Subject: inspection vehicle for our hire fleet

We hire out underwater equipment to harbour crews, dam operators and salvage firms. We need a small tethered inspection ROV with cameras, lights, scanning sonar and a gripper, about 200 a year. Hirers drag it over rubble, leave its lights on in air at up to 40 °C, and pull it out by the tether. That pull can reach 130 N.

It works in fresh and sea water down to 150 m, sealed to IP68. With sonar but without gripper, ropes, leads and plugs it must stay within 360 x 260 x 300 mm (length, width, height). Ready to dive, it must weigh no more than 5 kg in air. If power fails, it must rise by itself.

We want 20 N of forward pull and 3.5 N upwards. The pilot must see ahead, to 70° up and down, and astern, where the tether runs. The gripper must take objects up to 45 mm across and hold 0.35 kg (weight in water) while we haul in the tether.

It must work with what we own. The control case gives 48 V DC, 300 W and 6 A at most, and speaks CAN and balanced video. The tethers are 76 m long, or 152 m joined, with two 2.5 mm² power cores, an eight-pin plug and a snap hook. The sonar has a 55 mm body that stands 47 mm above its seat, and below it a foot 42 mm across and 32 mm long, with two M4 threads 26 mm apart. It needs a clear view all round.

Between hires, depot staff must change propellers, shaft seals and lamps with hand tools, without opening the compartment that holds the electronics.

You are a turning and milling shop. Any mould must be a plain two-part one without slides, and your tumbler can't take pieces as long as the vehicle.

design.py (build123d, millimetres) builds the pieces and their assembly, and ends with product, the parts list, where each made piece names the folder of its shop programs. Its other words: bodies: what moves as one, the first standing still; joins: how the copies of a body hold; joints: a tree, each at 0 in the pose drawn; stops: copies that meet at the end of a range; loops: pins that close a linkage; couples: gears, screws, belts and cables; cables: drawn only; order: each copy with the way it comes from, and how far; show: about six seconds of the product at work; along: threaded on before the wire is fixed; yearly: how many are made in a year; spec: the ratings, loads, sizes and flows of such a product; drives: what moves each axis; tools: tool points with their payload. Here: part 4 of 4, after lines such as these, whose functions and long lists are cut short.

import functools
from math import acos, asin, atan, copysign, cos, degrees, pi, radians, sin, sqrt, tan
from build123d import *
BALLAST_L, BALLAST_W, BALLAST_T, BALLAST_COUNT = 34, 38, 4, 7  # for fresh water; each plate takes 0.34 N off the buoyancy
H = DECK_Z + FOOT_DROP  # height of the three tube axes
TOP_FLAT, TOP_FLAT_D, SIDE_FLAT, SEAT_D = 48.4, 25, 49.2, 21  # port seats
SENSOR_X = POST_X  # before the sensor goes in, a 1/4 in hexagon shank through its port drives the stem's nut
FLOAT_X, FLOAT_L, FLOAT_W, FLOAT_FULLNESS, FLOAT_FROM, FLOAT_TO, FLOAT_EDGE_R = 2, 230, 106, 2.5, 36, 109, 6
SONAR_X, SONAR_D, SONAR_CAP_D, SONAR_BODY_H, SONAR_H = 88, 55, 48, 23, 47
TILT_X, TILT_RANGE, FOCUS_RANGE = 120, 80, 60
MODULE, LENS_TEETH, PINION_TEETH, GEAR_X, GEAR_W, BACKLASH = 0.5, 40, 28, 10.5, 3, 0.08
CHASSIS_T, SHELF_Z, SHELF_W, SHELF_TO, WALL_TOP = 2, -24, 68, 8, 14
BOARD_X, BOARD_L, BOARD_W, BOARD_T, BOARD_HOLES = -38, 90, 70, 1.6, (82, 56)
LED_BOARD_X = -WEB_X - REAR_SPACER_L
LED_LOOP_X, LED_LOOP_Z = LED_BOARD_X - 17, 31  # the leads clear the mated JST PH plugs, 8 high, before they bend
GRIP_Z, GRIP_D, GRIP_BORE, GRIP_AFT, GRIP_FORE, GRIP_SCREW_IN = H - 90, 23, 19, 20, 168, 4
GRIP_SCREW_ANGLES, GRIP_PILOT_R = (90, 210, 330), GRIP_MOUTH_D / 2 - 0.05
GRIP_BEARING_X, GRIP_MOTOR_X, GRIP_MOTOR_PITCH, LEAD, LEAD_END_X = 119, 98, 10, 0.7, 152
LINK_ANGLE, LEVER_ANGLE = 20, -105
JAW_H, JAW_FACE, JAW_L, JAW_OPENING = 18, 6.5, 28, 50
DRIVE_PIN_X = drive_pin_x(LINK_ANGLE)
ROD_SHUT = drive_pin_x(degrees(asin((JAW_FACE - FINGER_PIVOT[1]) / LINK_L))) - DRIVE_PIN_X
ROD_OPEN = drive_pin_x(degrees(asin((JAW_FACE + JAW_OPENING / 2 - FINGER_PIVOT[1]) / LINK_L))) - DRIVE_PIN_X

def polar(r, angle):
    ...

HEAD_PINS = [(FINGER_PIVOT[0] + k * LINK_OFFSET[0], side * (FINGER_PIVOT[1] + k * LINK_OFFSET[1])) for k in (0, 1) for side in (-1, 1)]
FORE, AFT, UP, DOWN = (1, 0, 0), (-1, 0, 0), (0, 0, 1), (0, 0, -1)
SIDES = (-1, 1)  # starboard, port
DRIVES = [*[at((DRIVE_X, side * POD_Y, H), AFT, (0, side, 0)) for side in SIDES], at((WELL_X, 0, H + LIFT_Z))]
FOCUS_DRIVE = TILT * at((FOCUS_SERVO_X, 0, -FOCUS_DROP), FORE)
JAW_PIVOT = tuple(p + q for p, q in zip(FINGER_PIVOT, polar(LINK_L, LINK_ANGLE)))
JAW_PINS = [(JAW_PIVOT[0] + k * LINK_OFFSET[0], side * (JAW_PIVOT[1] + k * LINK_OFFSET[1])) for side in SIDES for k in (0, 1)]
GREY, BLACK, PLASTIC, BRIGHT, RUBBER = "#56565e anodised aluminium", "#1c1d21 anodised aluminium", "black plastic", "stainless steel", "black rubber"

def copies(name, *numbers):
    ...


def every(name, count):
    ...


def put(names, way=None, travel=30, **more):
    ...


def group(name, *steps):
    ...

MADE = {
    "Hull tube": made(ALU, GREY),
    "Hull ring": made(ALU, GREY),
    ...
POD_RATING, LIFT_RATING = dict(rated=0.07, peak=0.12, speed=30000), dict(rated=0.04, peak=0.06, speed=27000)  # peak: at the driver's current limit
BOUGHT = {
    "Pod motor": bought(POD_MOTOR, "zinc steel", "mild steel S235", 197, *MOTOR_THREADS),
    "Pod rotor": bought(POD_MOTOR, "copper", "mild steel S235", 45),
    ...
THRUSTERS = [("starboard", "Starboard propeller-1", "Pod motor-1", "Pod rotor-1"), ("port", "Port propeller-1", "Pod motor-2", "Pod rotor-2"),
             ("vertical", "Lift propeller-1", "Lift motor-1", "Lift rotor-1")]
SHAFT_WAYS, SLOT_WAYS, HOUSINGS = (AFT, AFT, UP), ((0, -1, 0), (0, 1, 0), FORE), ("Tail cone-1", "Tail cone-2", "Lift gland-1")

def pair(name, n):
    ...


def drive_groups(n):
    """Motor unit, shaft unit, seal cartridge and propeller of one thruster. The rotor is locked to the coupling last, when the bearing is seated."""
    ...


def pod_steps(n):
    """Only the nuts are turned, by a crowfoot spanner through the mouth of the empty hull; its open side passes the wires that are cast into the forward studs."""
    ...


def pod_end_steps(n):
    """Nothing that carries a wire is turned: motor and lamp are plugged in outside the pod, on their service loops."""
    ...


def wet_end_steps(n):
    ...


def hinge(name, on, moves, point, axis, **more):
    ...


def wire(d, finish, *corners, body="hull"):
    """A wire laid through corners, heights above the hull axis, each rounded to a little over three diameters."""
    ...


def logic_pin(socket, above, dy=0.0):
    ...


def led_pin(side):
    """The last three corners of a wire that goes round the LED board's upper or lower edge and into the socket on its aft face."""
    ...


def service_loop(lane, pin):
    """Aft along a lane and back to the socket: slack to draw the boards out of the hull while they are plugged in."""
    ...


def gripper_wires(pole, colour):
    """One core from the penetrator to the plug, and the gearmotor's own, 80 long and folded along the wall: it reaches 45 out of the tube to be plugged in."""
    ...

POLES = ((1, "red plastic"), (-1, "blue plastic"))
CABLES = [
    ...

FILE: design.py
    wire(2, PLASTIC, (SENSOR_X, 0, 11 - SIDE_FLAT), (SENSOR_X, 0, -30), (SHELF_TO + 4, -14, -30), (SHELF_TO + 4, -14, 30), *service_loop(-14, logic_pin("pressure", 30))),
    wire(2, PLASTIC, *reversed(led_pin(1)), (-92, 18, LED_LOOP_Z), *logic_pin("rear", LED_LOOP_Z)),
    wire(1.5, PLASTIC, (LED_BOARD_X - BOARD_T, 0, 0), (-104, 0, 0), (-104, 0, -LED_LOOP_Z), *led_pin(-1)),
    *[core for pole, colour in POLES for core in gripper_wires(pole, colour)],
]

product = {
    "name": "Tethered micro inspection ROV with sonar and gripper",
    "yearly": 200,
    "pieces": {**{name: {"folder": name.lower().replace(" ", "_"), **words} for name, words in MADE.items()}, **BOUGHT},

    "bodies": {
        "hull": ["Hull tube-1"],
        **{f"{name} shaft": [screw, rotor, *pair("Set screw", n), *[f"{piece}-{n}" for piece in ("Shaft", "Coupling", "Bearing inner", "Circlip", "Propeller nut", "Propeller insert")]]
           for n, (name, screw, _, rotor) in enumerate(THRUSTERS, 1)},
        "camera": ["Camera cradle-1", "Camera-1", "Tilt servo output-1", "Focus servo-1", *pair("Servo screw", 2), *pair("Camera screw", 1)],
        "lens": ["Lens-1", "Lens gear-1"],
        "focus pinion": ["Focus pinion-1", "Focus servo output-1", "Pinion washer-1", "Pinion screw-1"],
        "sonar head": ["Sonar transducer-1"],
        "lead screw": ["Lead screw-1", "Gearmotor shaft-1", "Set screw-7", *every("Thrust bearing race", 2), "Lock nut-5"],
        "push rod": ["Push rod-1", "Drive pin-1"],
        **{f"{side} {piece.lower()}": [f"{piece}-{n}", *([f"Jaw pad-{n}", *pair("Link pin", n + 2)] if piece == "Jaw" else [])]
           for n, side in enumerate(("starboard", "port"), 1) for piece in ("Finger", "Link", "Jaw")},
    },
    # Set screws, motor screws and mounts, key, pod and strain relief screws, lamp holders, stud and stem nuts, the front cap nuts and the gripper's inner threads go in with thread locker.
    # Stud nuts take 4 N m (3 kN), and again when they have bedded; the stem nut 8 N m, against the stem's flats; the tie rods' jam nuts 0.3 N m, and are held while the cap nuts lock them.
    # Wet seal bores and seats are anodised, and greased at assembly; only threads, bearing seats, pivot bores and the holes of clinched parts are masked.
    "joins": [
        *[join for n, (_, screw, _, _) in enumerate(THRUSTERS, 1) for join in (
            [f"Bearing inner-{n}", f"Shaft-{n}", "press"],  # ground to k5 and drawn at its nominal size
            [f"Propeller insert-{n}", screw, "press"],  # knurled, and melted in
            [f"Cartridge sleeve-{n}", f"Cartridge body-{n}", "glue"], [f"Lip seal-{2 * n - 1}", f"Cartridge body-{n}", "press"], [f"Lip seal-{2 * n}", f"Cartridge sleeve-{n}", "press"],
            [f"Cartridge O-ring-{n}", f"Cartridge body-{n}", "press"], [f"Cartridge O-ring-{n}", HOUSINGS[n - 1], "press"])],  # pushed in by hand; the sea keeps it seated
        # Lamps and plugs are pushed in by hand, and gripped by their contacts and rubber
        *[[f"Lamp-{n}", f"Lamp socket-{n}", "press"] for n in (1, 2)],
        *[[plug, "Sonar-1", "press"] for plug in every("Sonar plug", 2)],
        ["Stacking plug-1", "Accessory port-1", "press"], ["Gripper plug-1", "Stacking plug-1", "press"],
        *[[sleeve, "Termination block-1", "press"] for sleeve in every("Wire sleeve", 2)],
        ["Grille-1", "Float-1", "glue"], ["Desiccant-1", "Chassis-1", "glue"], ["Jaw capacitor-1", "Power board-1", "glue"], ["Tilt servo output-1", "Camera cradle-1", "glue"],
        *[[pin, "Camera base-1", "press"] for pin in every("Tilt pin", 2)],
        ["Lens gear-1", "Lens-1", "press"], ["Focus pinion-1", "Focus servo output-1", "press"],  # on a knurl and a spline that are drawn smooth
        *[[post, "Chassis-1", "press"] for post in every("Standoff", 4)],
        *[[part, "Skid-1", "press"] for part in (*every("Ballast stud", 2), *every("Trim stud", 2), "Clinch nut-1")],
        *[[pin, "Gripper head-1", "press"] for pin in every("Link pin", 4)],
        *[[pin, f"Jaw-{n}", "press"] for n in (1, 2) for pin in pair("Link pin", n + 2)],
        ["Drive pin-1", "Push rod-1", "press"],
        *[[f"Jaw pad-{n}", f"Jaw-{n}", "glue"] for n in (1, 2)],
        *[[cap, "Gripper tube-1", "clamp"] for cap in every("Clamp cap", 2)],
    ],
    "joints": [
        *[hinge(f"{name} propeller", "hull", f"{name} shaft", place.position, way) for (name, *_), place, way in zip(THRUSTERS, DRIVES, SHAFT_WAYS)],
        hinge("tilt", "hull", "camera", (TILT_X, 0, H), (0, -1, 0), range=[-TILT_RANGE, TILT_RANGE]),
        {"name": "focus", "type": "screw", "on": "camera", "moves": "lens", "at": [TILT_X + 5, 0, H], "axis": FORE, "pitch": 0.5, "range": [-FOCUS_RANGE, FOCUS_RANGE]},  # ends at the servo's own stops
        hinge("focus servo", "camera", "focus pinion", FOCUS_DRIVE.position, FORE),
        hinge("sonar scan", "hull", "sonar head", (SONAR_X, 0, H + FLOAT_TO + SONAR_BODY_H), UP),
        {"name": "grip", "type": "slide", "on": "hull", "moves": "push rod", "at": [GRIP_FORE, 0, GRIP_Z], "axis": FORE, "range": [ROD_SHUT, ROD_OPEN]},
        hinge("grip screw", "hull", "lead screw", (GRIP_BEARING_X, 0, GRIP_Z), FORE),
        *[joint for k, side in enumerate(("starboard", "port")) for joint in (
            hinge(f"{side} finger", "hull", f"{side} finger", (*HEAD_PINS[k], GRIP_Z), UP), hinge(f"{side} link", "hull", f"{side} link", (*HEAD_PINS[k + 2], GRIP_Z), UP),
            hinge(f"{side} jaw", f"{side} finger", f"{side} jaw", (*JAW_PINS[2 * k], GRIP_Z), UP))],
    ],
    "loops": [loop for k, side in enumerate(("starboard", "port")) for loop in (
        {"between": [f"{side} link", f"{side} jaw"], "at": [*JAW_PINS[2 * k + 1], GRIP_Z], "axis": UP},
        {"between": [f"{side} finger", "push rod"], "type": "slot", "at": [DRIVE_PIN_X, 0, GRIP_Z], "axis": UP, "along": [*polar(1, SIDES[k] * (LINK_ANGLE + LEVER_ANGLE)), 0]})],
    "couples": [{"follows": "focus servo", "drive": "focus", "ratio": -LENS_TEETH / PINION_TEETH, "between": ["Focus pinion-1", "Lens gear-1"]},
                {"follows": "grip screw", "drive": "grip", "ratio": -360 / LEAD, "between": ["Lead screw-1", "Push rod-1"]}],
    "stops": [{"joint": "grip", "at": ROD_SHUT, "between": every("Jaw pad", 2)}, {"joint": "grip", "at": ROD_OPEN, "between": ["Drive pin-1", "Gripper head-1"]}],
    "drives": [
        *[{"joint": f"{name} propeller", "by": [motor, rotor], **rating} for (name, _, motor, rotor), rating in zip(THRUSTERS, (POD_RATING, POD_RATING, LIFT_RATING))],
        {"joint": "tilt", "by": ["Tilt servo-1", "Tilt servo output-1"], "rated": 0.15, "peak": 0.2, "speed": 60},
        {"joint": "focus", "by": ["Focus servo-1", "Focus servo output-1"], "rated": 0.05, "peak": 0.08, "speed": 60},
        {"joint": "sonar scan", "by": ["Sonar-1", "Sonar transducer-1"], "rated": 0.01, "peak": 0.015, "speed": 90},
        {"joint": "grip", "by": ["Gearmotor-1", "Gearmotor shaft-1"], "rated": 250, "peak": 350, "speed": 2},  # 0.105 N m on the self-locking screw: 28 N at each jaw
    ],
    "tools": [{"on": "Jaw-2", "at": [JAW_PIVOT[0] + JAW_L / 2, JAW_PIVOT[1] - JAW_FACE, GRIP_Z], "payload_kg": 0.35}],
    "cables": CABLES,
    "order": [
        put("Hull tube-1"),
        *pod_steps(1), *pod_steps(2),
        group("termination", put("Termination block-1"), put("Stem O-ring-2", UP), put("Stem-1", UP, 60), put(every("Wire sleeve", 2), AFT, 60), put("Stem O-ring-1", DOWN)),
        put("@termination", UP), *[put(name, path=[[0, 0, -15], [-110, 0, 0]]) for name in ("Stem washer-1", "Stem nut-1")],
        put("Port O-ring-9", DOWN), put("Pressure sensor-1", DOWN), *[put(name, path=[[0, 0, 15], [-110, 0, 0]]) for name in ("Crown washer-5", "Stud nut-5")],
        # The leads are drawn down the stem only when its nut is tight.
        group("accessory entry", put("Accessory port-1"), put("Accessory O-ring-1", FORE)), put("@accessory entry", AFT),
        group("tether entry", put("Tether penetrator-1"), put("Tether O-ring-1", FORE)), put("@tether entry", AFT),
        *[put(pair("Entry screw", n), (0, side, 0)) for n, side in enumerate(SIDES, 1)],
        *drive_groups(1), *drive_groups(2), *drive_groups(3),
        put("@motor unit 3", path=[[0, 0, -20], [110, 0, 0]]), put("@shaft unit 3", UP), put("Gland O-ring-1", UP, 60), put("Lift gland-1", UP, 60), put("Set screw-6", FORE, 90),
        *pod_end_steps(1), *pod_end_steps(2),
        group("electronics", put("Chassis-1"), put(every("Standoff", 4), DOWN), put("Desiccant-1", DOWN), put("Hull ring-2", AFT), put(every("Chassis screw", 2), FORE),
              put(every("Rear spacer", 2), AFT), put(every("Spacer nut", 2), FORE), put("Power board-1", UP), put("Jaw capacitor-1", UP), put(every("Spacer", 4), UP), put("Processor board-1", UP), put(every("Board screw", 4), UP),
              group("rear camera", put("LED board-1"), put("Rear camera-1", AFT), put(pair("Camera screw", 2), FORE)),
              put("@rear camera", AFT), put(pair("Board screw", 3), AFT), put("Hull O-ring-2", FORE, 120), put("Hull key-2", DOWN), put("Key screw-2", DOWN)),
        put("@electronics", AFT, 130), put(["Camera plug-1", "Tilt plug-1"], FORE, 40),  # their leads go through the tube ahead of the boards
        group("cradle", put("Camera cradle-1"), put("Camera-1", FORE), put(pair("Camera screw", 1), AFT), put(["Focus servo-1", "Focus servo output-1"], FORE), put(pair("Servo screw", 2), FORE),
              group("lens unit", put("Lens-1"), put("Lens gear-1", AFT)), put("@lens unit", FORE), put("Focus pinion-1", FORE), put("Pinion washer-1", FORE), put("Pinion screw-1", FORE)),
        group("camera unit", put("Camera base-1"), put("@cradle", FORE, 40), put(["Tilt servo-1", "Tilt servo output-1"], (0, 1, 0)), put(pair("Servo screw", 1), (0, 1, 0)),
              put(every("Tilt pin", 2), (0, -1, 0))),
        group("front ring", put("Hull ring-1"), put("@camera unit", path=[[-1, 0, 0], [0, -4, 0], [-60, 0, 0]]), put(every("Base screw", 2), AFT), put("Hull O-ring-1", AFT),
              put("Hull key-1", DOWN), put("Key screw-1", DOWN)),
        put("@front ring", FORE),
        put("Dome O-ring-1", FORE, 50), put("Dome O-ring-2", AFT, 50), put("Dome-1", FORE, 50), put("Dome-2", AFT, 50), put("Front retainer-1", FORE, 60), put("Rear retainer-1", AFT, 60),
        put(every("Tie rod", 2), AFT, 260), put(pair("Cap nut", 1), FORE), put(pair("Jam nut", 1), AFT), put(pair("Cap nut", 2), AFT),
        *wet_end_steps(1), *wet_end_steps(2), *wet_end_steps(3),
        group("gripper drive", put(["Gearmotor-1", "Gearmotor shaft-1"]), put("Gripper motor plate-1", FORE), put(every("Gearmotor screw", 2), FORE), put("Lead screw-1", FORE),
              put("Set screw-7", (0, 1, 0)), put(["Thrust bearing race-1", "Thrust bearing seat-1"], FORE, 40), put("Gripper carrier-1", FORE, 60),
              put(["Thrust bearing race-2", "Thrust bearing seat-2"], FORE), put("Lock nut-5", FORE), put("Gripper nose-1", FORE),
              put("Rod O-ring-1", FORE), put("Gripper O-ring-2", FORE), put("Push rod-1", FORE, 50)),
        group("gripper", put("Gripper tube-1"), put("@gripper drive", FORE, 120), put("Gearmotor plug-1", AFT),
              group("gripper tail", put("Gripper cap-1"), put("Gripper O-ring-1", FORE), put("Port O-ring-10", AFT), put("Gripper penetrator-1", AFT)), put("@gripper tail", AFT),
              *[put(copies("Tube screw", k, k + 3), (0, *polar(1, angle))) for k, angle in enumerate(GRIP_SCREW_ANGLES, 1)],
              put("Gripper head-1", FORE, 40), put("Head screw-1", (0, 1, 0)),
              put("Finger-1", FORE), put("Finger-2", FORE), put("Link-1", (0, -1, 0)), put("Link-2", (0, 1, 0)), put(every("Jaw", 2), FORE),
              put("Jaw pad-1", (0, 1, 0), 10), put("Jaw pad-2", (0, -1, 0), 10),
              put([*every("Link pin", 8), "Drive pin-1"], UP)),
        group("skid", put("Skid-1"), put([*every("Ballast stud", 2), *every("Trim stud", 2), "Clinch nut-1"], UP), *[put(plate, DOWN) for plate in every("Ballast plate", BALLAST_COUNT)],
              put(every("Ballast washer", 4), DOWN), put(every("Lock nut", 4), DOWN), put("Strain relief eye-1", DOWN), put("Washer-1", DOWN), put("Strain relief screw-1", DOWN),
              put(every("Clamp block", 2), DOWN), put(every("Block screw", 4), UP)),
        put("@skid", DOWN), put(every("Insulating washer", 4), DOWN), put(every("Skid screw", 4), DOWN),
        put("@gripper", DOWN), put(every("Clamp cap", 2), DOWN), put(every("Clamp screw", 4), DOWN),
        put("Stacking plug-1", AFT), put("Gripper plug-1", AFT), put(["Tether plug-1", "Sleeve stop-1", "Strain relief ferrule-1"], AFT),
        group("float", put("Float-1"), put("Grille-1", UP), put(["Sonar-1", "Sonar transducer-1"], UP, 40), put(every("Sonar sleeve", 2), DOWN), put(every("Sonar washer", 2), DOWN),
              put(every("Sonar screw", 2), DOWN), put(every("Sonar plug", 2), AFT)),
        put("@float", UP, 80), put("Float washer-1", UP), put("Float screw-1", UP),
    ],
    "show": [
        {"light": True, "seconds": 0.3},
        {"move": {"starboard propeller": 1440, "port propeller": -1440, "vertical propeller": 1080, "sonar scan": 135, "tilt": 45, "grip": ROD_OPEN}, "seconds": 1.5},
        {"move": {"starboard propeller": 2880, "port propeller": -2880, "vertical propeller": 2160, "sonar scan": 270, "tilt": -45, "focus": 50}, "seconds": 1.5},
        {"move": {"starboard propeller": 1440, "port propeller": -1440, "vertical propeller": 0, "sonar scan": 540, "grip": ROD_SHUT}, "seconds": 3.1},
    ],
    "spec": {"grams": 4300, "volts": 48, "watts": 300, "ip": 68,  # the mass is an estimate: 3.8 kg bare, with sonar and gripper and less the ballast that they replace
             "loads": [{"on": "Strain relief eye-1", "newtons": 130, "way": AFT}]},  # lifted out by the tether at 3 g
}
